Robot builders, university labs and small automation shops buy joint motors from our catalogue and fit them into housings of their own.
We need a frameless torque motor for them: a wound stator and a magnet rotor, sold as two loose rings without housing, shaft or bearings.

1. Torque: 2 N m continuous at any speed up to 1,900 rpm and when holding still, and 6 N m for 2 s.
2. Drive: three-phase, on 48 V DC, with 9 A rms continuous and 28 A rms at peak. It has an MR60 socket for the phases and a two-pole JST PH socket for temperature. It cuts the current when that input passes 3 kΩ. Any phase that overheats must trip it.
3. Housing: a 104 mm H8 bore, ending at a shoulder with a 101 mm opening. A key 3 mm wide stands 0.4 mm into the bore. The housing reaches 70 °C.
4. Shaft: 46 mm, made for an H7 bore. It runs within 0.05 mm of the housing's centre, but may sit 1 mm off along the axis.
5. Size: at most 32 mm long over everything but the free leads, and at most 800 g for both rings.
6. Smoothness: cogging of 0.06 N m or less, since joints creep.
7. Leads: at least 150 mm free. A tug during fitting must not reach a joint in the wire.
8. Storage: kits lie for months in damp stockrooms. The air gap and the shaft fit must not rust.
9. Volume and cost: 3,000 kits a year, at no more than €90 each for material and labour.

We are a motor winding shop. Two people do all the handwork, so every piece placed by hand counts. Our moulder goes no thinner than 0.8 mm.

The designer's answer:

**Torque from a thin ring**

1. *Load at the air gap.* Housing and shaft leave 29 mm of radius for everything. With the stator bore at 74 mm, 6 N m is 6 / 0.037 = 162 N round the gap. The joint's bearings carry all outside loads, so heat and magnetic flux size the kit.

2. *18 slots and 20 poles.* The alternative is 12 slots and 14 poles, with fewer coils to wind. Each pole then carries more flux, and the 3.7 mm yoke would grow to 3.7 × 20/14 = 5.3 mm, out of a slot only 10 mm deep. It also cogs 84 times a turn against 180, and fewer, larger steps are harder to keep under 0.06 N m. I take 18 and 20.

3. *Gap.* The rotor is 73 mm over the magnets, which leaves 0.5 mm at their crowns. The shaft's 0.05 mm error is a tenth of that.

4. *Stack.* 38 sheets of 0.35 mm make 13.3 mm. I assume 0.8 T under a 9.6 mm magnet, so a tooth carries 0.8 × 9.6 × 13.3 mm² = 0.10 mWb. The 5.0 mm teeth then run at 1.5 T from the magnets alone. The magnets are 17 mm long and overhang the stack by 1.85 mm at each end, so a shaft 1 mm off still covers it.

5. *Turns.* A phase is six coils in series, 18 turns each. Its linkage is 108 × 0.945 × 0.102 mWb = 10.4 mWb warm. Torque at 9 A rms is 1.5 × 10 × 0.0104 × 12.7 A crest = 2.0 N m. At 1,900 rpm (317 Hz) the induced voltage is 2π × 317 × 0.0104 = 20.7 V crest. Resistance and inductance raise that to an estimated 26 V, and 48 V gives 27.7 V. Twenty turns would need 26 × 20/18 = 28.9 V, and sixteen would need 9 × 18/16 = 10.1 A. Both miss the drive's limits.

**Wire through a 3.5 mm slot mouth**

6. *One-piece core, wound in place.* Separate teeth could be wound from outside to perhaps 50% copper, against under 30% here, and would cut about 44 W of copper loss to about 25 W. But they add 18 pieces to place and 18 joints that disturb the core's roundness. I keep whole sheets and a needle 2 mm wide. The 1.0 mm wire lies in layers of 7, 6 and 5 turns. The last layer stops short of the bore, where the slot is narrowest, so the needle keeps a lane of about 2.4 mm.

7. *Slot lining on the end insulators.* Film liners would pass heat better, at an estimated 0.40 K/W against 0.55, and save about 8 K. They also mean 54,000 liners a year placed by hand. The cost aim decides: each insulator carries 18 skirts, 6.5 mm long, that reach almost to mid-stack. They are 0.8 mm thick beside the tooth at the tip, the moulder's limit. A lead-in there would be 0.5 mm and less, so a guide brings the skirts into their slots instead. A narrow strip behind each shoe is thinner, at about 0.6 mm. The skirts also centre and clock the insulator.

8. *Links on one side.* The middle coil of each group of three is wound in reverse. The needle carries one wire through all six coils of a phase, so the winding has only four crimped joints: one star point and three leads. Links run inside the insulator's wall or behind its 36 posts, in three tracks. Small nibs on the posts keep them from sliding off.

**Heat when the joint holds still**

9. *Running.* A phase has about 0.13 Ω cold and 0.17 Ω at 100 °C. Copper loss is 3 × 9² × 0.17 = 41 W. I allow 44 W, plus an estimated 8 W in the iron. Through 0.55 K/W the winding sits 52 × 0.55 = 29 K above the housing, at about 99 °C.

10. *Holding.* At standstill one phase can carry the crest current all the time, and I estimate 125 °C there. One sensor could sit on a cool phase, so three PTC beads lie in series, each between two coils of its own phase. Any one of them passes 3 kΩ between 160 and 175 °C. Beads for 130 °C would do so by 145 °C, and cut off a peak that follows a long hold and ends at 161 °C.

11. *Peak.* 40 A crest in 0.785 mm² is about 50 A/mm², which heats the wire by up to about 18 K a second. Two seconds add some 36 K. After a long hold that ends at 125 + 36 = 161 °C, within the class 180 enamel; a peak begun just below the trip ends above it.

**A rotor that customers can slip on a shaft**

12. *Solid ring.* It runs from the 46 mm bore to a 65.4 mm magnet seat, in magnetic stainless steel 420. That 9.7 mm wall is more than the flux needs, but one turned piece fills the space without a separate hub.

13. *Glued arc magnets.* A round seat is turned; flat-backed magnets would need twenty milled flats. The crowns have a 22 mm radius, so the gap opens from 0.5 to about 0.7 mm at the sides, which smooths the torque. At 1,900 rpm each 4.4 g magnet pulls outward with 0.0044 × 0.035 × 199² = 6 N, so epoxy holds it and no sleeve has to share the gap.

**Fitting the housing**

14. *Outside.* The core is punched at 103.95 mm. Everything plastic or copper on the stator stays within 100 mm diameter, so the shoulder bears on bare steel. Three grooves, 3.2 mm wide and 0.5 mm deep, take the key. One lies inside a coil group of each phase, which treats the phases alike. The lead exit shows the customer which groove to use.

15. *Leads.* Three 16 AWG leads and the thermistor pair lie over the coils. Lacing cord ties them down round four teeth, and the last three ties take a pull before it reaches a splice.

**Making**

- Laminations: progressive die, M270-35A with bonding varnish. 114,000 a year pay for the die.
- End insulators: one two-plate mould for both ends, PPS-GF40, which bears the varnish oven. Openings under the nibs let the mould form them without slides.
- Coils: needle-wound enamelled copper.
- Rotor ring: turned from hollow bar, with bore, seat and one face in one chucking so that they run true.
- Bought: nickel-plated 42SH magnets, splices, thermistors, leads, cord and plugs.

**Assembly and service**

1. Stack the sheets with their grooves in line, press and cure.
2. Push in both insulators over a guide, whose 18 tapered blades stand through the slots. Take it out and wind the three phases.
3. Bond the thermistors between their coils. Stand the tails up, crimp them clear of the stator, lay the splices down in epoxy and lace the leads.
4. Test, varnish and bake. Paint the bore and fit the plugs.
5. Glue the magnets in a spacing comb, north and south in turn.
6. Pack the rings apart. The customer lowers the rotor in with a guided tool, because it pulls hard to the side.

The winding can't be repaired once varnished; the stator is replaced whole.

**Check against the brief**

1. 2 N m to 1,900 rpm: 2.0 N m and 26 of 27.7 V by calculation; to be tested. A sagging supply costs top speed. 6 N m: about 28 A; to be tested. From running heat the copper ends at 99 + 36 = 135 °C, 25 K below the beads' lowest trip point. After a long hold it ends at 125 + 36 = 161 °C, 1 K above that point, which it passes only in the last 1/18 = 0.06 s. A test must show that the beads lag the copper enough to let this peak pass. They trip by 175 °C; the class 180 enamel, and the cord, sleeves and epoxy on the coils, must be shown to bear a peak begun just below that, which ends at about 175 + 41 = 216 °C, as hotter copper heats a seventh faster. Whatever can't bear it must give way to a higher temperature class. Holding 2 N m: to be tested. The estimated 125 °C is 35 K below the beads' lowest trip point. With 130 °C beads it would be only 5 K, the price of thick skirts and low copper fill.
2. Drive: plugs met, with an MR60 and a JST PHR-2. Currents of 9 and 28 A and the trip in each phase are to be tested.
3. Housing: fit met. The core, 103.9 to 104.0 mm with its tolerance, enters a bore of at least 104.0 mm; plastic and copper, within 100 mm, pass the 101 mm opening; and the 3.2 × 0.5 mm grooves take the 3 × 0.4 mm key.
4. Shaft: met, with a 46 H7 bore and 1.85 mm of overhang against 1 mm. The 0.5 mm gap takes the shaft's 0.05 mm and up to 0.08 mm from the core's play in the housing.
5. Length: met, about 28 mm (13.3 stack, 6.0 posts, 8.8 to the top of the highest lead). Mass: met by calculation, about 700 g (core 235, copper 120, ring 222, magnets 88, the rest about 40).
6. Cogging: to be tested.
7. Leads: length met, about 200 mm. Tug: to be tested.
8. Rust: painted bore, plated magnets and stainless ring; to be tested.
9. Cost: not costed. Moulded skirts, a shared insulator, four joints and a turned ring serve it. Before release, material and labour must be added up against €90. Whether two people can do the handwork on 3,000 kits a year isn't shown either; the work on one kit has to be timed. The moulder's 0.8 mm: missed in the strip behind each shoe, at about 0.6 mm. Before the die and the mould are ordered, the steel shoes must get thinner at the back until the strip has its 0.8 mm. What that costs in torque and cogging has to be worked out first, and a trial moulding must show that the skirts fill and that the guide brings all 18 into their slots. The model still has the thicker shoes.

design.py (build123d, millimetres) builds the pieces and their assembly, and ends with product, the parts list, where each made piece names the folder of its shop programs. Its other words: bodies: what moves as one, the first standing still; joins: how the copies of a body hold; joints: a tree, each at 0 in the pose drawn; cables: drawn only; order: each copy with the way it comes from, and how far; show: about six seconds of the product at work; stands: false if it is held, hung or bolted down; mounted: what a wall, door or bench holds; hosted: borne by the machine named in part_of; part_of: the larger machine; in_place: wound, tied or threaded where it sits; yearly: how many are made in a year; spec: the ratings, loads, sizes and flows of such a product; drives: what moves each axis.

FILE: design.py
"""Frameless torque motor kit, 104 mm: an 18-slot wound stator and a 20-pole magnet rotor.

Housing, shaft, bearings, encoder and drive belong to the robot joint that the kit goes into.
The stator has z along the axis, toward the lead side, and x through tooth 1.
"""
from math import cos, radians, sin, sqrt, tan

from build123d import *


# ---- Stator core
STATOR_D = 104.0            # 0/-0.1, for an H8 housing bore
CORE_PLAY = 0.05            # the core is punched in the middle of that tolerance
BORE_D = 74.0
TEETH = 18
SHEET, SHEETS = 0.35, 38
SHOE_W = 9.4
SHOE_TIP = 0.8              # thickness of a shoe at the slot opening
SHOE_ROOT = 1.3             # and where it leaves the tooth
TOOTH_W = 5.0               # about 1.7 T at rated load
YOKE = 3.7                  # behind a slot
SLOT_CORNER_R, PUNCH_CORNER_R = 0.5, 0.2
GROOVES = 3                 # they clock the stack, and the stator in its housing
GROOVE_W, GROOVE_DEEP = 3.2, 0.5
GROOVE_AT = 30              # behind a slot

CORE_D = STATOR_D - CORE_PLAY
STATOR_R, BORE_R = CORE_D / 2, BORE_D / 2
SLOT_FLOOR_R = STATOR_D / 2 - YOKE
STACK = SHEETS * SHEET
TOOTH_PITCH = 360 // TEETH
HALF_PITCH = TOOTH_PITCH // 2

# ---- End insulator; heights count from the face of the stack
DRAFT = 1.0
SKIRT = 0.8                 # skirts line the slots from both ends; their wall at the tip, beside a tooth
SKIRT_PLAY, RADIAL_PLAY = 0.05, 0.1     # at its root, to each tooth, and to the shoes and the yoke
SKIRT_GAP = 0.3             # at mid-stack, so that both insulators seat on a short stack; the wire spans it 1 clear of the steel, and varnish fills it
SKIRT_DRAFT, SKIRT_CORNER_R, SKIRT_EDGE_R = 0.5, 0.5, 0.2
SADDLE_H = 1.4              # the bed of a coil on its tooth, rounded to its full height
FLANGE_W, FLANGE_T = 9.2, 1.5   # its sides and back run on along the shoe, as the edge of the skirts
FLANGE_H, FLANGE_SIDE_H, FLANGE_TOP_W = 4.0, 1.7, 4.6
FLANGE_SETBACK = 0.2        # its face, from the bore: play and shrinkage stay out of the air gap
WALL_IN_R, WALL, WALL_H = 47.1, 1.4, 2.0
POSTS = 2 * TEETH
POST_W, POST_H, POST_CHAMFER, POST_ROOT_R = 3.8, 6.0, 0.4, 0.4
NIB_W, NIB_H, NIB_OUT = 2.2, 0.8, 0.4       # a hook on the tip of each post keeps the links from sliding off
NIB_RELIEF = 0.2            # the drafted flat under it
SHUT_OFF = 4.0              # the room under a nib widens by this angle, so that the mould shuts on a slope
LUG_R, LUG_H, LUG_EDGE_R = 50.0, 1.7, 0.6

WALL_OUT_R = WALL_IN_R + WALL
SKIRT_L = (STACK - SKIRT_GAP) / 2
SKIRT_ROOT = SKIRT + 2 * SKIRT_L * tan(radians(SKIRT_DRAFT))
LINED_W = TOOTH_W + 2 * (SKIRT_PLAY + SKIRT_ROOT)
FLANGE_BACK = BORE_R + FLANGE_SETBACK + FLANGE_T
POST_PITCH = 360 // POSTS
FIRST_TOOTH = POST_PITCH / 2    # a tooth lies under the notch between two posts

# ---- Winding: 18 turns a tooth in three layers; a phase is two opposite groups of three coils (+, -, +) in series.
# The needle is 2 wide. It lays the last layer while it draws back to the bore, so it passes between its own second layer
# and the finished neighbour, 2.4 apart or more; two finished coils stand 1.5 to 3.2 apart over the enamel.
WIRE_D = 1.0                # class 180 enamelled copper, grade 1; the enamel that parts the turns is not drawn
WIRE_PITCH = 1.06           # over the enamel
LAYER_RISE = WIRE_PITCH * sin(radians(60))      # in a slot each layer lies in the grooves of the last; they cross on the ends
CORNER_RISE = 0.8           # of the bend radius from layer to layer
OUTER_ROW = 46.4            # the first turn, next to the wall, from the axis
LAYER_RUNS = (28, 24, 19)   # straight runs in each layer, four to a turn; laid evenly
EASE = 0.1                  # of the wire before and after a slanted bend
END_H = 1.0                 # where the wire comes into a coil and leaves it
SHOULDER_H = 4.0            # a coil's end goes back to the wall at this height
HOOK_R, SWEEP_R = 1.2, 12.0     # bends of the links between coils
CHANNEL_R, LINK_R = 46.6, 49.2  # links run inside the wall or behind the posts, and leave the needle's lanes free
LOW, MIDDLE, HIGH = 0, 1, 2     # their tracks, one above the other
SENSES = (1, -1, 1) * 2
# A phase's first tooth, the track of its long link, its lane beside the other two, the tooth under its lead splice, its colour
PHASES = {"A": dict(tooth=0, link=LOW, lane=1, splice=40, colour="white"),
          "B": dict(tooth=60, link=MIDDLE, lane=0, splice=0, colour="red"),
          "C": dict(tooth=120, link=HIGH, lane=-1, splice=40, colour="black")}

# ---- Connections on the lead side. Every splice has 35 of free wire or more: it is crimped clear of the stator, then laid down.
SPLICE_R, SPLICE_H, LANE = 42.7, 6.05, 2.1      # tails and splices lie on the coils in three lanes, between flanges and posts
LEAD_R, LEAD_H, LEAD_OVER_H = 41.9, 5.7, 7.7    # and so do the leads; the middle one rides over the other two splices
STAR_AT, STAR_R, STAR_FAN_AT = 180, 43.4, 145   # the star point, and where its wires fan out from the wall
STAR_W, STAR_T, STAR_L, STAR_GRIP = 4.4, 3.0, 9.0, 4.0
SPLICE_D, SPLICE_L, SPLICE_GRIP = 3.0, 8.0, 3.0
LEAD_D = 2.2                # 16 AWG, silicone covered
BEADS_AT = (270, 330, 30)   # a thermistor between two coils of each phase: B, C, A
BEAD_R, BEAD_D, BEAD_L = 40.15, 2.8, 5.0
SENSOR_D, SENSOR_R, SENSOR_H = 0.8, 39.7, 3.9       # 28 AWG; the pair lies behind the flanges, under the leads
TIES_AT = (20, 60, 80, 100)     # lacing cord round these teeth binds the leads to the stator
CORD_D, CORD_ROW = 0.6, 41.4    # and where it crosses the front of a coil
KNOT_D, TIE_IN_R, TIE_OUT_R = 1.4, 38.1, 45.7
# Past the last tie the leads are 200 long, and hang to the floor behind the stator in a slack loop: x, y, z, then heading, dip and roll
LOOM_WAY = ((-16, 45, 50, 0, -148, -90), (-17, 58, 35, 0, -145, -90), (-17, 61, 18, 0, -195, -90), (-16, 53, 6, 0, -232, -45),
            (-15, 36, LEAD_D / 2, 0, -270, 0), (-14, 2, LEAD_D / 2, 0, -270, 0), (-32, -18, LEAD_D / 2, -90, -270, 0), (-49, -9, LEAD_D / 2, -140, -270, 0))
PLUG_AT, SENSOR_PLUG_AT, PLUG_HEADING = (-62, 18), (-71, 5), 120
PLUG_W, PLUG_T, PLUG_L, PLUG_PITCH = 20.5, 8.2, 20.0, 6.0   # MR60
SENSOR_PLUG_W, SENSOR_PLUG_T, SENSOR_PLUG_L, SENSOR_PLUG_PITCH = 5.8, 4.5, 6.9, 2.0     # JST PHR-2
PLUG_GRIP = 4.0

# ---- Rotor
POLES = 20
AIR_GAP = 0.5               # at the crown of a magnet
RING_D, ROTOR_L = 65.4, 17.0
RING_BORE_D = 46.0          # H7, for the joint's shaft
BORE_CHAMFER, RING_CHAMFER = 0.4, 0.2
GLUE_GROOVES, GLUE_GROOVE_PITCH = 4, 3.0        # round the magnet seat; they key the epoxy, and show between the magnets
GLUE_GROOVE_R, GLUE_GROOVE_DEEP = 0.5, 0.15
MAGNET_W, CROWN_R, MAGNET_EDGE_R = 9.6, 22.0, 0.5
GLUE_LINE = 0.05
WITHDRAWN = 52.0

ROTOR_R = BORE_R - AIR_GAP
POLE_PITCH = 360 // POLES


def polar(r, angle, z=0.0):
    return Vector(r * cos(radians(angle)), r * sin(radians(angle)), z)


def on_circle(r, y):
    """The point of a circle about the axis that lies y beside the x axis."""
    return Vector(sqrt(r * r - y * y), y)


def across_slot(point):
    """The same point on the next tooth's side of the slot."""
    return Vector(point.X, -point.Y).rotate(Axis.Z, TOOTH_PITCH)


def slot_side():
    """One side of a slot, from the bore to the yoke: shoe's face, shoe's tip, shoe's root, tooth's foot."""
    face = on_circle(BORE_R, SHOE_W / 2)
    return [face, face + Vector(SHOE_TIP, 0), Vector(BORE_R + SHOE_ROOT, TOOTH_W / 2), on_circle(SLOT_FLOOR_R, TOOTH_W / 2)]


def make_lamination():
    face, tip, root, foot = slot_side()
    mouth = face - Vector(SHOE_ROOT, 0)
    with BuildSketch() as slot:
        with BuildLine():
            Polyline(foot, root, tip, mouth, *[across_slot(p) for p in (mouth, tip, root, foot)])
            RadiusArc(across_slot(foot), foot, SLOT_FLOOR_R)
        make_face()
        fillet(slot.vertices().sort_by_distance((0, 0, 0))[4:], SLOT_CORNER_R)
        fillet(slot.vertices().sort_by_distance((0, 0, 0))[2:4], PUNCH_CORNER_R)
    with BuildPart() as lamination:
        with BuildSketch():
            Circle(STATOR_R)
            Circle(BORE_R, mode=Mode.SUBTRACT)
            with PolarLocations(0, TEETH):
                add(slot.sketch, mode=Mode.SUBTRACT)
            with PolarLocations(STATOR_R, GROOVES, GROOVE_AT):
                RectangleRounded(2 * GROOVE_DEEP, GROOVE_W, PUNCH_CORNER_R, mode=Mode.SUBTRACT)
        extrude(amount=SHEET)
    return lamination.part


def skirt_plan(z):
    """A skirt's section at z: from one shoe's tip round the slot to the other's, and back along the face that the coils lie on."""
    _, tip, root, _ = slot_side()
    thinner = -z * tan(radians(SKIRT_DRAFT))
    steel, radial = TOOTH_W / 2 + SKIRT_PLAY + thinner, RADIAL_PLAY + thinner
    edge, lined = FLANGE_W / 2 - thinner, LINED_W / 2 - thinner
    back = (tip - root).normalized()

    def behind_shoe(y):
        return root + back * ((y - root.Y) / back.Y) + Vector(radial / back.Y, 0)

    outside = [behind_shoe(edge), behind_shoe(steel), on_circle(SLOT_FLOOR_R - radial, steel)]
    inside = [Vector(FLANGE_BACK - thinner, edge), Vector(FLANGE_BACK - thinner, lined), on_circle(WALL_IN_R + thinner, lined)]
    side = outside[::-1] + inside
    with BuildSketch(Plane.XY.offset(z)) as plan:
        with BuildLine():
            Polyline(*side)
            Polyline(*map(across_slot, side))
            for foot in (outside[-1], inside[-1]):
                RadiusArc(across_slot(foot), foot, foot.length)
        make_face()
        for corners, radius in ((outside[:1], SKIRT_EDGE_R), (outside[1:], SLOT_CORNER_R), (inside[1:], SKIRT_CORNER_R)):
            fillet([plan.vertices().sort_by_distance(p)[0] for corner in corners for p in (corner, across_slot(corner))], radius)
    return plan.sketch


def skirt():
    """What lines one slot to the middle of the stack. The skirts also centre and clock the insulator."""
    plans = [skirt_plan(0), skirt_plan(-SKIRT_L)]
    with BuildPart() as lining:
        loft(plans, ruled=True)
    return lining.part


def bobbin():
    """What covers the end of one tooth: the flange on the shoe and the saddle under the coil. Both run on flush into the skirts."""
    lean = tan(radians(DRAFT))
    with BuildPart() as cover:
        with BuildSketch(Plane.XZ):
            face = BORE_R + FLANGE_SETBACK
            Polygon((face, 0), (WALL_IN_R, 0), (WALL_IN_R, FLANGE_H), (face + FLANGE_H * lean, FLANGE_H), align=None)
        revolve(axis=Axis.Z)
        with BuildSketch(Plane.XZ):
            Polygon((0, 0), (FLANGE_BACK, 0), (FLANGE_BACK - FLANGE_H * lean, FLANGE_H), (0, FLANGE_H), align=None)
        extrude(amount=FLANGE_W, both=True, mode=Mode.INTERSECT)
        with BuildSketch(Plane.YZ):
            half = [(FLANGE_W / 2, 0), (FLANGE_W / 2 - FLANGE_SIDE_H * lean, FLANGE_SIDE_H), (FLANGE_TOP_W / 2, FLANGE_H)]
            Polygon(*half, *[(-y, z) for y, z in reversed(half)], align=None)
        extrude(amount=STATOR_R, mode=Mode.INTERSECT)
        with BuildSketch(Plane.YZ.offset(FLANGE_BACK - FLANGE_T / 2)):
            SlotOverall(LINED_W, 2 * SADDLE_H)
            Rectangle(LINED_W, SADDLE_H, align=(Align.CENTER, Align.MAX), mode=Mode.SUBTRACT)
        extrude(amount=WALL_IN_R + WALL / 2 - FLANGE_BACK + FLANGE_T / 2)
    return cover.part


def nib():
    """The hook on a post's tip, with a ramp on top over which a wire slips in."""
    under, out = POST_H - NIB_H, WALL_OUT_R - POST_H * tan(radians(DRAFT)) + NIB_OUT
    with BuildPart() as hook:
        with BuildSketch(Plane.XZ):
            Polygon((WALL_IN_R + WALL / 2, under), (out, under), (out, POST_H - POST_CHAMFER), (out - POST_CHAMFER, POST_H), (WALL_IN_R + WALL / 2, POST_H), align=None)
        extrude(amount=NIB_W / 2, both=True)
    return hook.part


def under_nib():
    """The room under a nib, which is open between two lugs down to the face of the stack."""
    under, inner = POST_H - NIB_H, WALL_OUT_R - NIB_RELIEF
    with BuildPart() as room:
        for z in (under, 0):
            draft, spread = ((under - z) * tan(radians(angle)) for angle in (SKIRT_DRAFT, SHUT_OFF))
            with BuildSketch(Plane.XY.offset(z)):
                with Locations((inner - draft, 0)):
                    Rectangle(LUG_R - inner + draft + spread, NIB_W + 2 * spread, align=(Align.MIN, Align.CENTER))
        loft(ruled=True)
    return room.part


def make_insulator():
    """Its x runs through a post, and z = 0 lies on the stack."""
    lean = tan(radians(DRAFT))
    gap = 2 * (WALL_IN_R + WALL / 2) * sin(radians(POST_PITCH / 2)) - POST_W
    tooth_cover, slot_lining, hook, hook_room = bobbin(), skirt(), nib(), under_nib()
    with BuildPart() as insulator:
        # outer wall, notched down to leave the posts
        with BuildSketch(Plane.XZ) as wall:
            Polygon((WALL_IN_R, 0), (WALL_OUT_R, 0), (WALL_OUT_R - POST_H * lean, POST_H), (WALL_IN_R + POST_H * lean, POST_H), align=None)
            chamfer(wall.vertices().group_by(Axis.Y)[-1].sort_by(Axis.X)[-1], POST_CHAMFER)
        revolve(axis=Axis.Z)
        with BuildSketch(Plane.YZ.offset(WALL_IN_R - WALL)) as opening:
            flare = gap / 2 + (POST_H - WALL_H) * lean
            half = [(gap / 2, WALL_H), (flare, POST_H - POST_CHAMFER), (flare + 2 * POST_CHAMFER, POST_H + POST_CHAMFER)]
            Polygon(*half, *[(-y, z) for y, z in reversed(half)], align=None)
            fillet(opening.vertices().group_by(Axis.Y)[0], POST_ROOT_R)
        notch = extrude(amount=3 * WALL, mode=Mode.PRIVATE)
        with PolarLocations(0, POSTS, FIRST_TOOTH):
            add(notch, mode=Mode.SUBTRACT)
        # a foot ring keeps the links off the steel; the rooms under the nibs part it into lugs
        with BuildSketch(Plane.XZ) as foot:
            Polygon((WALL_IN_R + WALL / 2, 0), (LUG_R, 0), (LUG_R - LUG_H * lean, LUG_H), (WALL_IN_R + WALL / 2, LUG_H), align=None)
            fillet(foot.vertices().group_by(Axis.Y)[-1].sort_by(Axis.X)[-1], LUG_EDGE_R)
        revolve(axis=Axis.Z)
        with PolarLocations(0, POSTS):
            add(hook)
            add(hook_room, mode=Mode.SUBTRACT)
        with PolarLocations(0, TEETH, FIRST_TOOTH):
            add(tooth_cover)
            add(slot_lining)
    return insulator.part


def bent_path(corners):
    """Straights and arcs through corners (point, bend radius)."""
    edges, here = [], corners[0][0]
    for (before, _), (corner, radius), (after, _) in zip(corners, corners[1:], corners[2:]):
        come, go = (corner - before).normalized(), (after - corner).normalized()
        reach = radius * tan(radians(come.get_angle(go)) / 2)
        edges += [Edge.make_line(here, corner - come * reach), Edge.make_tangent_arc(corner - come * reach, come, corner + go * reach)]
        here = corner + go * reach
    return edges + [Edge.make_line(here, corners[-1][0])]


def bent_wire(corners, d):
    path = bent_path(corners)
    with BuildPart() as wire:
        with BuildSketch(Plane(path[0] @ 0, z_dir=path[0] % 0)):
            Circle(d / 2)
        sweep(path=Wire(path), clean=False)
    return wire.part


def level(layer):
    """The z of a wire's middle where it crosses the end of a tooth in that layer."""
    return STACK / 2 + SADDLE_H + (layer + 0.5) * WIRE_PITCH


def flank(layer):
    """The y of a wire's middle where it runs through a slot in that layer."""
    return (LINED_W + WIRE_PITCH) / 2 + layer * LAYER_RISE


def turn_radius(layer):
    return SADDLE_H + WIRE_PITCH / 2 + layer * CORNER_RISE


def coil_runs():
    """The straight runs of a coil, down a slot, across the tooth, up the next slot and across again: (start, end, bend radius after it).
    The layers are laid inward, outward and inward; each bend moves the wire a quarter of its pitch along the tooth."""
    layers = [layer for layer, count in enumerate(LAYER_RUNS) for _ in range(count)]
    runs, x, y, z = [], OUTER_ROW, -flank(0), STACK / 2 + END_H
    for k, (layer, next_layer) in enumerate(zip(layers, layers[1:] + layers[-1:])):
        start, way, radius = Vector(x, y, z), (-1, 1, 1, -1)[k % 4], turn_radius(layer)
        if k % 2:
            y = way * flank(next_layer)
            runs.append((start, Vector(x, y - way * radius, z), radius))
            z += way * radius
        else:
            z = way * level(next_layer)
            runs.append((start, Vector(x, y, z - way * radius if k + 1 < len(layers) else STACK / 2 + END_H), radius))
            y -= way * radius
        x -= (-1) ** next_layer * WIRE_PITCH / 4
    return runs


def make_coil():
    runs = coil_runs()
    corners = [(runs[0][0], 0)]
    for (a, b, radius), (c, d, _) in zip(runs, runs[1:]):
        come, go, step = (b - a).normalized(), (d - c).normalized(), c.X - b.X
        bend = (b + come * radius + Vector(step / 2, 0, 0), radius)
        # a bend steps along the tooth: it lies a little aslant, and eases out of one run and into the next
        corners += [(b - come * EASE, WIRE_D), bend, (c + go * EASE, WIRE_D)]
    return bent_wire(corners + [(runs[-1][1], 0)], WIRE_D)


def make_reverse_coil():
    """The middle coil of a group is wound the other way round."""
    plain = make_coil()
    with BuildPart() as coil:
        mirror(plain, about=Plane.XZ)
    return coil.part


def make_lead_splice():
    """Butt splice in its sleeve: the winding's end goes in at -z, the lead at +z."""
    with BuildPart() as splice:
        Cylinder(SPLICE_D / 2, SPLICE_L)
        fillet(splice.edges().filter_by(GeomType.CIRCLE), SPLICE_D / 10)
        with Locations(Plane.XY.offset(SPLICE_L / 2)):
            Hole(LEAD_D / 2, SPLICE_GRIP)
        with Locations(-Plane.XY.offset(-SPLICE_L / 2)):
            Hole(WIRE_D / 2, SPLICE_GRIP)
    return splice.part


def make_star_splice():
    """Closed-end splice in its sleeve, crimped flat on the starts of the three phases."""
    with BuildPart() as splice:
        with BuildSketch():
            SlotOverall(STAR_W, STAR_T)
        extrude(amount=STAR_L)
        fillet(splice.edges().group_by(Axis.Z)[-1], STAR_T / 3)
        with BuildSketch():
            with GridLocations(WIRE_PITCH, 0, len(PHASES), 1):
                Circle(WIRE_D / 2)
        extrude(amount=STAR_GRIP, mode=Mode.SUBTRACT)
    return splice.part


def make_thermistor():
    with BuildPart() as bead:
        Cylinder(BEAD_D / 2, BEAD_L, align=(Align.CENTER, Align.CENTER, Align.MAX))
        fillet(bead.edges().sort_by(Axis.Z)[0], 0.4 * BEAD_D)
    return bead.part


def tie_corners():
    """From the knot over the leads, down one slot, across the front of the coil, up the other slot and back to the knot."""
    top_layer, clear = len(LAYER_RUNS) - 1, (WIRE_PITCH + CORD_D) / 2
    side, front, over = flank(top_layer) + clear, -level(top_layer) - clear, Vector(0, 0, STACK / 2 + LEAD_H + (LEAD_D + CORD_D) / 2)
    inner, outer = on_circle(TIE_IN_R, -side) + over, on_circle(TIE_OUT_R, side) + over
    knot, tuck = (inner + outer) / 2, (outer - inner).normalized() * KNOT_D / 8
    round_coil = [(Vector(CORD_ROW, y, front), turn_radius(top_layer) + clear) for y in (side, -side)]
    past_flange = Vector(inner.X, inner.Y, STACK / 2 + WALL_H)
    return [(knot + tuck, 0), (outer, CORD_D), *round_coil, (past_flange, SWEEP_R / 2), (inner, CORD_D), (knot - tuck, 0)]


def make_bundle_tie():
    """A turn of lacing cord round a tooth and its coil, which passes aslant over the leads and is knotted there."""
    corners = tie_corners()
    cord = bent_wire(corners, CORD_D)
    with BuildPart() as tie:
        add(cord)
        with Locations((corners[0][0] + corners[-1][0]) / 2 + Vector(0, 0, CORD_D / 2)):
            Sphere(KNOT_D / 2)
    return tie.part


def make_phase_plug():
    """Three pins in a shroud that is keyed by one round side; the leads go in at x = 0."""
    shroud, pin_d = 0.8, 3.5
    with BuildPart() as plug:
        with BuildSketch(Plane.YZ) as outline:
            Rectangle(PLUG_W, PLUG_T)
            fillet(outline.vertices().group_by(Axis.X)[0], 0.45 * PLUG_T)
            chamfer(outline.vertices().group_by(Axis.X)[-1], shroud)
        extrude(amount=PLUG_L)
        with BuildSketch(Plane.YZ.offset(PLUG_L)):
            offset(outline.sketch_local, -shroud, kind=Kind.INTERSECTION)
            with GridLocations(PLUG_PITCH, 0, len(PHASES), 1):
                Circle(pin_d / 2, mode=Mode.SUBTRACT)
        extrude(amount=-PLUG_GRIP, mode=Mode.SUBTRACT)
        with BuildSketch(Plane.YZ):
            with GridLocations(PLUG_PITCH, 0, len(PHASES), 1):
                Circle(LEAD_D / 2)
        extrude(amount=PLUG_GRIP, mode=Mode.SUBTRACT)
    return plug.part


def make_sensor_plug():
    """Two sockets in a housing that is keyed by a rib; the leads go in at x = 0."""
    rib, socket = 1.2, 0.8
    with BuildPart() as plug:
        with BuildSketch(Plane.YZ):
            Rectangle(SENSOR_PLUG_W, SENSOR_PLUG_T)
            with Locations((0, SENSOR_PLUG_T / 2)):
                Rectangle(rib, rib)
        extrude(amount=SENSOR_PLUG_L)
        with BuildSketch(Plane.YZ):
            with GridLocations(SENSOR_PLUG_PITCH, 0, 2, 1):
                Circle(SENSOR_D / 2)
        extrude(amount=PLUG_GRIP, mode=Mode.SUBTRACT)
        with BuildSketch(Plane.YZ.offset(SENSOR_PLUG_L)):
            with GridLocations(SENSOR_PLUG_PITCH, 0, 2, 1):
                Rectangle(socket, socket)
        extrude(amount=-PLUG_GRIP / 2, mode=Mode.SUBTRACT)
    return plug.part


def make_rotor_ring():
    with BuildPart() as ring:
        with BuildSketch(Plane.XZ) as section:
            with Locations((RING_BORE_D / 2, 0)):
                Rectangle((RING_D - RING_BORE_D) / 2, ROTOR_L, align=(Align.MIN, Align.CENTER))
            chamfer(section.vertices().group_by(Axis.X)[0], BORE_CHAMFER)
            chamfer(section.vertices().group_by(Axis.X)[-1], RING_CHAMFER)
            with Locations((RING_D / 2 - GLUE_GROOVE_DEEP + GLUE_GROOVE_R, 0)):
                with GridLocations(0, GLUE_GROOVE_PITCH, 1, GLUE_GROOVES):
                    Circle(GLUE_GROOVE_R, mode=Mode.SUBTRACT)
        revolve(axis=Axis.Z)
    return ring.part


def make_magnet():
    """An arc tile with parallel sides; its crown falls away from the air gap, which smooths the torque."""
    with BuildPart() as magnet:
        with BuildSketch():
            with Locations((ROTOR_R - CROWN_R, 0)):
                Circle(CROWN_R)
            Rectangle(2 * ROTOR_R, MAGNET_W, align=(Align.MIN, Align.CENTER), mode=Mode.INTERSECT)
            Circle(RING_D / 2 + GLUE_LINE, mode=Mode.SUBTRACT)
        extrude(amount=ROTOR_L / 2, both=True)
        fillet(magnet.edges(), MAGNET_EDGE_R)
    return magnet.part


# ---- Places on the stator
def phase_teeth(phase):
    return [PHASES[phase]["tooth"] + side + k * TOOTH_PITCH for side in (0, 180) for k in range(3)]


def coil_ends(tooth, sense):
    """Where the wire comes into the coil on a tooth, and where it leaves."""
    runs = coil_runs()
    return [Vector(p.X, sense * p.Y, p.Z).rotate(Axis.Z, tooth) for p in (runs[0][0], runs[-1][1])]


def on_lead_side(angle, r, h):
    """A place over the coils: z runs round the stator, and x outward."""
    return Plane(polar(r, angle, STACK / 2 + h), polar(1, angle), polar(1, angle + 90))


def splice_place(phase):
    """The middle of a phase's lead splice, with z along the lead."""
    return on_lead_side(PHASES[phase]["splice"], SPLICE_R + PHASES[phase]["lane"] * LANE, SPLICE_H)


ON_STACK = Pos(0, 0, STACK / 2) * Rot(0, 0, -FIRST_TOOTH)
STAR = on_lead_side(STAR_AT, STAR_R, SPLICE_H).offset(-STAR_L / 2)      # its mouth, z inward
BEADS = [Rot(0, 0, slot) * Pos(BEAD_R, 0, STACK / 2) for slot in BEADS_AT]
WOUND = [(tooth, sense) for phase in PHASES for tooth, sense in zip(phase_teeth(phase), SENSES)]

# ---- Places in the product: the stator stands on its rim with a groove on top, its lead side toward -x
STATOR = Plane((0, 0, STATOR_R), x_dir=(0, 0, 1), z_dir=(-1, 0, 0)).location * Rot(0, 0, -GROOVE_AT)
ROTOR = Plane((WITHDRAWN, 0, STATOR_R), x_dir=(0, 0, 1), z_dir=(-1, 0, 0)).location * Rot(0, 0, POLE_PITCH / 2)
PHASE_PLUG = Pos(*PLUG_AT, PLUG_T / 2) * Rot(0, 0, PLUG_HEADING)
SENSOR_PLUG = Pos(*SENSOR_PLUG_AT, SENSOR_PLUG_T / 2) * Rot(0, 0, PLUG_HEADING)
LOOM = [Pos(x, y, z) * Rot(0, 0, heading) * Rot(dip, 0, roll) for x, y, z, heading, dip, roll in LOOM_WAY]     # the leads pass these side by side, along z


# ---- Wiring
def way_point(place, point=(0, 0, 0), direction=(0, 0, 1)):
    """A point of a cable and its direction there, both given in a place."""
    plane = Plane(place)
    at = plane.from_local_coords(point)
    return ["stator", list(at), list((plane.from_local_coords(Vector(point) + Vector(direction)) - at).normalized())]


def laid(corners):
    """The points of a wire that is bent through corners on the stator."""
    path = bent_path(corners)
    ends = [(edge, 0) for edge in path] + [(path[-1], 1)]
    return [way_point(STATOR, edge @ t, edge % t) for edge, t in ends]


def track(k):
    """The z of a link's middle on that track."""
    return STACK / 2 + WALL_H + (k + 0.5) * WIRE_PITCH


def posts_between(first, last):
    """The angles of the posts that a wire passes from one notch to another."""
    return range(first + POST_PITCH // 2, first + (last - first) % 360, POST_PITCH)


def round_stator(r, first, last, z):
    return [(polar(r, post, z), SWEEP_R) for post in posts_between(first, last)]


def to_wall(point, tooth, z):
    """The corner inside the wall, at z, straight out along a tooth from a point."""
    return (on_circle(CHANNEL_R, point.rotate(Axis.Z, -tooth).Y) + Vector(0, 0, z)).rotate(Axis.Z, tooth), HOOK_R


def link(tooth, sense, next_tooth, next_sense, z, behind_posts):
    """From a coil's end along its own shoulder to the wall, then round the stator at z, and down into the start of the next coil."""
    end, start = coil_ends(tooth, sense)[1], coil_ends(next_tooth, next_sense)[0]
    slot = tooth + sense * HALF_PITCH
    corners = [(end, 0), (Vector(end.X, end.Y, STACK / 2 + SHOULDER_H), HOOK_R), to_wall(end, tooth, track(MIDDLE))]
    if behind_posts:    # out through the notch at the slot, and in through the notch at the next tooth
        corners += [(polar(r, slot, z), HOOK_R) for r in (CHANNEL_R, LINK_R)] + round_stator(LINK_R, slot, next_tooth, z)
        corners += [(polar(r, next_tooth, z), HOOK_R) for r in (LINK_R, CHANNEL_R)]
    else:
        first, last = tooth + (sense > 0) * HALF_PITCH, next_tooth - (next_sense > 0) * HALF_PITCH
        corners += [(polar(CHANNEL_R, angle, z), HOOK_R) for angle in range(first, last + 1, POST_PITCH // 2)]
    return corners + [to_wall(start, next_tooth, z), (start, 0)]


def star_tail(phase):
    """From a phase's start along the wall, where it climbs over each wire that joins it, then across to its place in the star splice."""
    tooth, lane = PHASES[phase]["tooth"], -PHASES[phase]["lane"]
    start, corners = coil_ends(tooth, 1)[0], []
    for post in posts_between(tooth, STAR_AT - POST_PITCH):
        under = sum(tooth < other["tooth"] < post + POST_PITCH for other in PHASES.values())
        fanned = post >= STAR_FAN_AT + lane * POST_PITCH
        corners.append((polar(STAR_R + lane * WIRE_PITCH, post, STAR.origin.Z) if fanned else polar(CHANNEL_R, post, track(HIGH + under)), SWEEP_R / 2))
    mouth, floor = [STAR.from_local_coords((lane * WIRE_PITCH, 0, z)) for z in (-HOOK_R, STAR_GRIP)]
    return [(start, 0), to_wall(start, tooth, track(HIGH)), *corners, (mouth, SWEEP_R / 2), (floor, 0)]


def lead_tail(phase):
    """From a phase's end over the coils, in its own lane, into its lead splice."""
    tooth, splice, z = phase_teeth(phase)[-1], splice_place(phase), level(len(LAYER_RUNS))
    end, lane = coil_ends(tooth, 1)[1], SPLICE_R + PHASES[phase]["lane"] * LANE
    mouth, floor = [splice.offset(depth - SPLICE_L / 2).origin for depth in (-HOOK_R, SPLICE_GRIP)]
    way = round_stator(lane, tooth + HALF_PITCH, PHASES[phase]["splice"] - POST_PITCH, z)
    return [(end, 0), (Vector(end.X, end.Y, z), HOOK_R), *[(point, SWEEP_R / 2) for point, _ in way], (mouth, SWEEP_R / 2), (floor, 0)]


def phase_wires(phase):
    """The winder carries one wire on from coil to coil: from the star joint, through five links, to the lead splice."""
    coils = list(zip(phase_teeth(phase), SENSES))
    ways = [(LOW, False), (MIDDLE, phase == "A"), (PHASES[phase]["link"], True), (LOW, False), (MIDDLE, False)]     # track; behind the posts?
    links = [link(*coil, *next_coil, track(k), behind) for coil, next_coil, (k, behind) in zip(coils, coils[1:], ways)]
    return [{"d": WIRE_D, "finish": "copper", "through": laid(corners)} for corners in (star_tail(phase), *links, lead_tail(phase))]


def hanging(loom, in_loom, plug, pin):
    """A lead's way from the last tie, in its place in the loom, to a pin of a plug."""
    return [way_point(place, (*in_loom, 0)) for place in loom] + [way_point(plug, (x, pin, 0), (1, 0, 0)) for x in (0, PLUG_GRIP)]


def phase_lead(phase):
    splice, lane, first = STATOR * splice_place(phase).location, PHASES[phase]["lane"], PHASES[phase]["splice"]
    through = [way_point(splice, (0, 0, z)) for z in (SPLICE_L / 2 - SPLICE_GRIP, SPLICE_L / 2)]
    stops = []
    for tooth in range(first + TOOTH_PITCH, TIES_AT[-1], TOOTH_PITCH):
        if any(tooth == other["splice"] for other in PHASES.values()):
            stops += [(tooth + side * POST_PITCH / 2, SPLICE_R, LEAD_OVER_H) for side in (-1, 1)]
        else:
            stops.append((tooth, LEAD_R + lane * LEAD_D, LEAD_H))
    stops.append((TIES_AT[-1] + POST_PITCH / 2, LEAD_R + lane * LEAD_D, LEAD_H))
    through += [way_point(STATOR * on_lead_side(*stop).location) for stop in stops]
    return {"d": LEAD_D, "finish": f"{PHASES[phase]['colour']} rubber", "through": through + hanging(LOOM, (lane * LEAD_D, 0), PHASE_PLUG, lane * PLUG_PITCH)}


def sensor_wire(colour, lane, bead, next_bead=None):
    """From a thermistor, in the inner (-1) or outer (1) lane behind the flanges, to the next thermistor or to the plug."""
    r, z = SENSOR_R + lane * SENSOR_D / 2, STACK / 2 + SENSOR_H

    def leg(slot, side):
        return [(Vector(x, side * SENSOR_D * 0.6, h).rotate(Axis.Z, slot), 3 * SENSOR_D) for x, h in ((BEAD_R, STACK / 2), (r, z))]

    def way(last):
        return [(polar(r, angle, z), r / 2) for angle in range(bead + POST_PITCH, bead + (last - bead) % 360, POST_PITCH)]

    if next_bead is None:
        through = laid(leg(bead, lane) + way(TIES_AT[-1] + TOOTH_PITCH)) + hanging(LOOM[:-1], (lane * LEAD_D / 2, 0.8 * LEAD_D), SENSOR_PLUG, lane * SENSOR_PLUG_PITCH / 2)
    else:
        through = laid(leg(bead, lane) + way(next_bead) + leg(next_bead, -1)[::-1])
    return {"d": SENSOR_D, "finish": f"{colour} plastic", "through": through}


def along(place, direction, length=1.0):
    """A direction of a place, in the product's frame."""
    return [length * v for v in way_point(place, direction=direction)[2]]


if __name__ == "__main__":
    lamination, insulator, coil, reverse_coil = make_lamination(), make_insulator(), make_coil(), make_reverse_coil()
    lead_splice, thermistor, tie, magnet = make_lead_splice(), make_thermistor(), make_bundle_tie(), make_magnet()
    assembly = Compound(children=[
        *[STATOR * Pos(0, 0, k * SHEET - STACK / 2) * lamination for k in range(SHEETS)],  # Lamination
        STATOR * Rot(0, 180, 0) * ON_STACK * insulator,  # End insulator-1
        STATOR * ON_STACK * insulator,  # End insulator-2
        *[STATOR * Rot(0, 0, tooth) * coil for tooth, sense in WOUND if sense > 0],  # Coil
        *[STATOR * Rot(0, 0, tooth) * reverse_coil for tooth, sense in WOUND if sense < 0],  # Reverse coil
        STATOR * STAR.location * make_star_splice(),  # Star splice-1
        *[STATOR * splice_place(phase).location * lead_splice for phase in PHASES],  # Lead splice
        *[STATOR * bead * thermistor for bead in BEADS],  # Thermistor
        *[STATOR * Rot(0, 0, tooth) * tie for tooth in TIES_AT],  # Bundle tie
        PHASE_PLUG * make_phase_plug(),  # Phase plug-1
        SENSOR_PLUG * make_sensor_plug(),  # Sensor plug-1
        ROTOR * make_rotor_ring(),  # Rotor ring-1
        *[ROTOR * Rot(0, 0, k * POLE_PITCH) * magnet for k in range(0, POLES, 2)],  # North magnet
        *[ROTOR * Rot(0, 0, k * POLE_PITCH) * magnet for k in range(1, POLES, 2)],  # South magnet
    ])

LAMINATIONS = [f"Lamination-{k + 1}" for k in range(SHEETS)]
THERMISTORS = [f"Thermistor-{k + 1}" for k in range(len(BEADS_AT))]
TIES = [f"Bundle tie-{k + 1}" for k in range(len(TIES_AT))]
COILS = {tooth: f"{'Coil' if sense > 0 else 'Reverse coil'}-{[s for _, s in WOUND[:k + 1]].count(sense)}" for k, (tooth, sense) in enumerate(WOUND)}
MAGNETS = [f"{('North', 'South')[k % 2]} magnet-{k // 2 + 1}" for k in range(POLES)]
FRONT, REAR = [1, 0, 0], [-1, 0, 0]
TILE = {"material": "NdFeB", "finish": "nickel", "grams": 4.4}

product = {
    "name": "Frameless torque motor kit, 104 mm, 18 slots and 20 poles",
    "yearly": 3000,
    "part_of": "robot joint",
    "pieces": {
        "Lamination": {"folder": "lamination", "material": "electrical steel M270-35A", "finish": "steel", "inside": "#6f3b39 paint"},     # the bore is painted against rust on the finished stack, not sheet by sheet
        "End insulator": {"folder": "end_insulator", "material": "PPS-GF40", "finish": "black plastic"},      # it bears the varnish oven, and doesn't swell in the slots
        "Coil": {"folder": "coil", "material": "copper", "finish": "copper"},
        "Reverse coil": {"folder": "reverse_coil", "material": "copper", "finish": "copper"},
        "Rotor ring": {"folder": "rotor_ring", "material": "stainless steel 420", "finish": "stainless steel"},     # a magnetic grade, left soft
        "North magnet": {"bought": "NdFeB 42SH arc magnet 17 x 9.6 x 3.75, nickel plated, north pole outside", **TILE},
        "South magnet": {"bought": "NdFeB 42SH arc magnet 17 x 9.6 x 3.75, nickel plated, south pole outside", **TILE},
        "Star splice": {"bought": "closed-end crimp splice terminal for magnet wire, 30 A, 60 A peak, sleeved", "material": "copper", "finish": "#b8323c plastic", "grams": 0.4},
        "Lead splice": {"bought": "butt crimp splice terminal, magnet wire to 16 AWG, 30 A, 60 A peak, sleeved", "material": "copper", "finish": "black plastic", "grams": 0.3},
        "Thermistor": {"bought": "PTC thermistor bead 160 C, one of a DIN 44082 triplet, 2.8 x 5", "material": "epoxy", "finish": "black plastic", "grams": 0.1},
        "Bundle tie": {"bought": "polyester lacing cord 0.6, knot", "material": "polyester cord", "finish": "white fabric", "grams": 0.03},
        "Phase plug": {"bought": "MR60 keyed plug, 3 poles, 30 A, 60 A peak", "material": "PA66", "finish": "black plastic", "grams": 6},
        "Sensor plug": {"bought": "JST PHR-2 keyed plug, 2 poles", "material": "PA66", "finish": "white plastic", "grams": 0.2},
    },
    "bodies": {"stator": LAMINATIONS, "rotor": ["Rotor ring-1", *MAGNETS]},
    "joins": [
        *[[a, b, "glue"] for a, b in zip(LAMINATIONS, LAMINATIONS[1:])],    # bonding varnish on the strip, cured under pressure
        [LAMINATIONS[0], "End insulator-1", "glue"], [LAMINATIONS[-1], "End insulator-2", "glue"],  # trapped by the coils, and set in the varnish
        *[[coil, f"End insulator-{k}", "linked"] for coil in COILS.values() for k in (1, 2)],       # wound tight over both insulators
        *[[bead, COILS[(slot + side * HALF_PITCH) % 360], "glue"] for bead, slot in zip(THERMISTORS, BEADS_AT) for side in (-1, 1)],
        # Each splice is crimped on its wires and bedded on a coil in epoxy; only the bond is listed
        ["Star splice-1", COILS[STAR_AT], "glue"],
        *[[f"Lead splice-{k + 1}", COILS[PHASES[phase]["splice"]], "glue"] for k, phase in enumerate(PHASES)],
        *[[tie, COILS[tooth], "tie"] for tie, tooth in zip(TIES, TIES_AT)],     # the last three take a pull on the leads before it reaches a splice
        *[[magnet, "Rotor ring-1", "glue"] for magnet in MAGNETS],          # epoxy, cured at 70 C in a spacing comb
    ],
    "joints": [{"name": "rotor", "type": "turn-slide", "on": "stator", "moves": "rotor", "at": [0, 0, STATOR_R], "axis": [1, 0, 0],
                "range": [-WITHDRAWN, 0], "hosted": True}],
    # 108 turns a phase link 11.1 mWb cold and 10.4 mWb with the magnets at 100 C: 0.24 and 0.22 N m an ampere rms.
    # Warm, 9 A rms give 2 N m and 28 A rms give 6 N m; the magnets' overhang adds about 5%, which covers the drag of the iron.
    # 1,900 rpm at 2 N m take 26 V crest a phase, of the 27.7 V that 48 V give; unloaded it runs 2,200 rpm.
    "drives": [{"joint": "rotor.turn", "by": ["Coil-1", "North magnet-1"], "rated": 2, "peak": 6, "speed": 1900 * 6, "brake": False}],
    # Supply: the joint's three-phase servo drive on 48 V DC, 9 A rms rated and 28 A rms (40 A crest) peak; it holds the stop circuit and earths the housing.
    # At rated load the winding loses 44 W and the iron 8 W. They leave through the skirts (0.55 K/W) and the core into the joint's housing:
    # with that at 70 C or less the winding stays under 100 C, and at about 125 C in the hottest phase when it holds 2 N m at standstill.
    # Phases A (white), B (red), C (black): Phase plug - 200 mm of 16 AWG lead - Lead splice - six coils and their links, 0.13 ohm cold - Star splice.
    # Thermistors (brown, blue): Sensor plug - 28 AWG pair - three PTC beads in series; the drive reads them on 2.5 V, and cuts off
    # at 3 kOhm, which any one of them passes between 160 and 175 C.
    "cables": [
        *[wire for phase in PHASES for wire in phase_wires(phase)],
        *[phase_lead(phase) for phase in PHASES],
        sensor_wire("brown", -1, BEADS_AT[0]),
        *[sensor_wire("blue", 1, bead, next_bead) for bead, next_bead in zip(BEADS_AT, BEADS_AT[1:])],
        sensor_wire("blue", 1, BEADS_AT[-1]),
    ],
    "order": [
        {"put": LAMINATIONS[:1]},
        *[{"put": [sheet], "from": REAR, "travel": 5} for sheet in LAMINATIONS[1:]],
        {"put": ["End insulator-1"], "from": FRONT, "travel": 15},
        {"put": ["End insulator-2"], "from": REAR, "travel": 15},
        *[{"put": [coil], "in_place": "wound"} for coil in COILS.values()],
        {"put": THERMISTORS, "from": REAR, "travel": 15},
        # the tails are stood up for the crimping tool, and then dressed down with their splices
        {"put": ["Star splice-1"], "from": REAR, "travel": 30},
        *[{"put": [f"Lead splice-{k + 1}"], "from": REAR, "travel": 30} for k in range(len(PHASES))],
        *[{"put": [tie], "in_place": "tied"} for tie in TIES],      # the stator is then varnished and baked, before its plugs go on
        {"put": ["Sensor plug-1"], "from": along(SENSOR_PLUG, (1, 0, 0)), "travel": 20},
        {"put": ["Phase plug-1"], "from": along(PHASE_PLUG, (1, 0, 0)), "travel": 20},
        {"group": "rotor", "steps": [
            {"put": ["Rotor ring-1"]},
            *[{"put": [magnet], "from": along(ROTOR * Rot(0, 0, k * POLE_PITCH), (1, 0, 0)), "travel": 10} for k, magnet in enumerate(MAGNETS)]]},
        {"put": ["@rotor"], "from": FRONT, "travel": 30},
    ],
    "show": [{"move": {"rotor.slide": -WITHDRAWN}, "seconds": 1.5},
             {"move": {"rotor.turn": 360}, "seconds": 3},
             {"move": {"rotor.turn": 270}, "seconds": 1.5}],
    "stands": False,
    "mounted": LAMINATIONS,     # bonded in the joint's housing
    "spec": {"grams": 700,
             "volts": 48, "watts": 450,
             "loads": [{"joint": "rotor.turn", "newton_metres": 6}]},
}
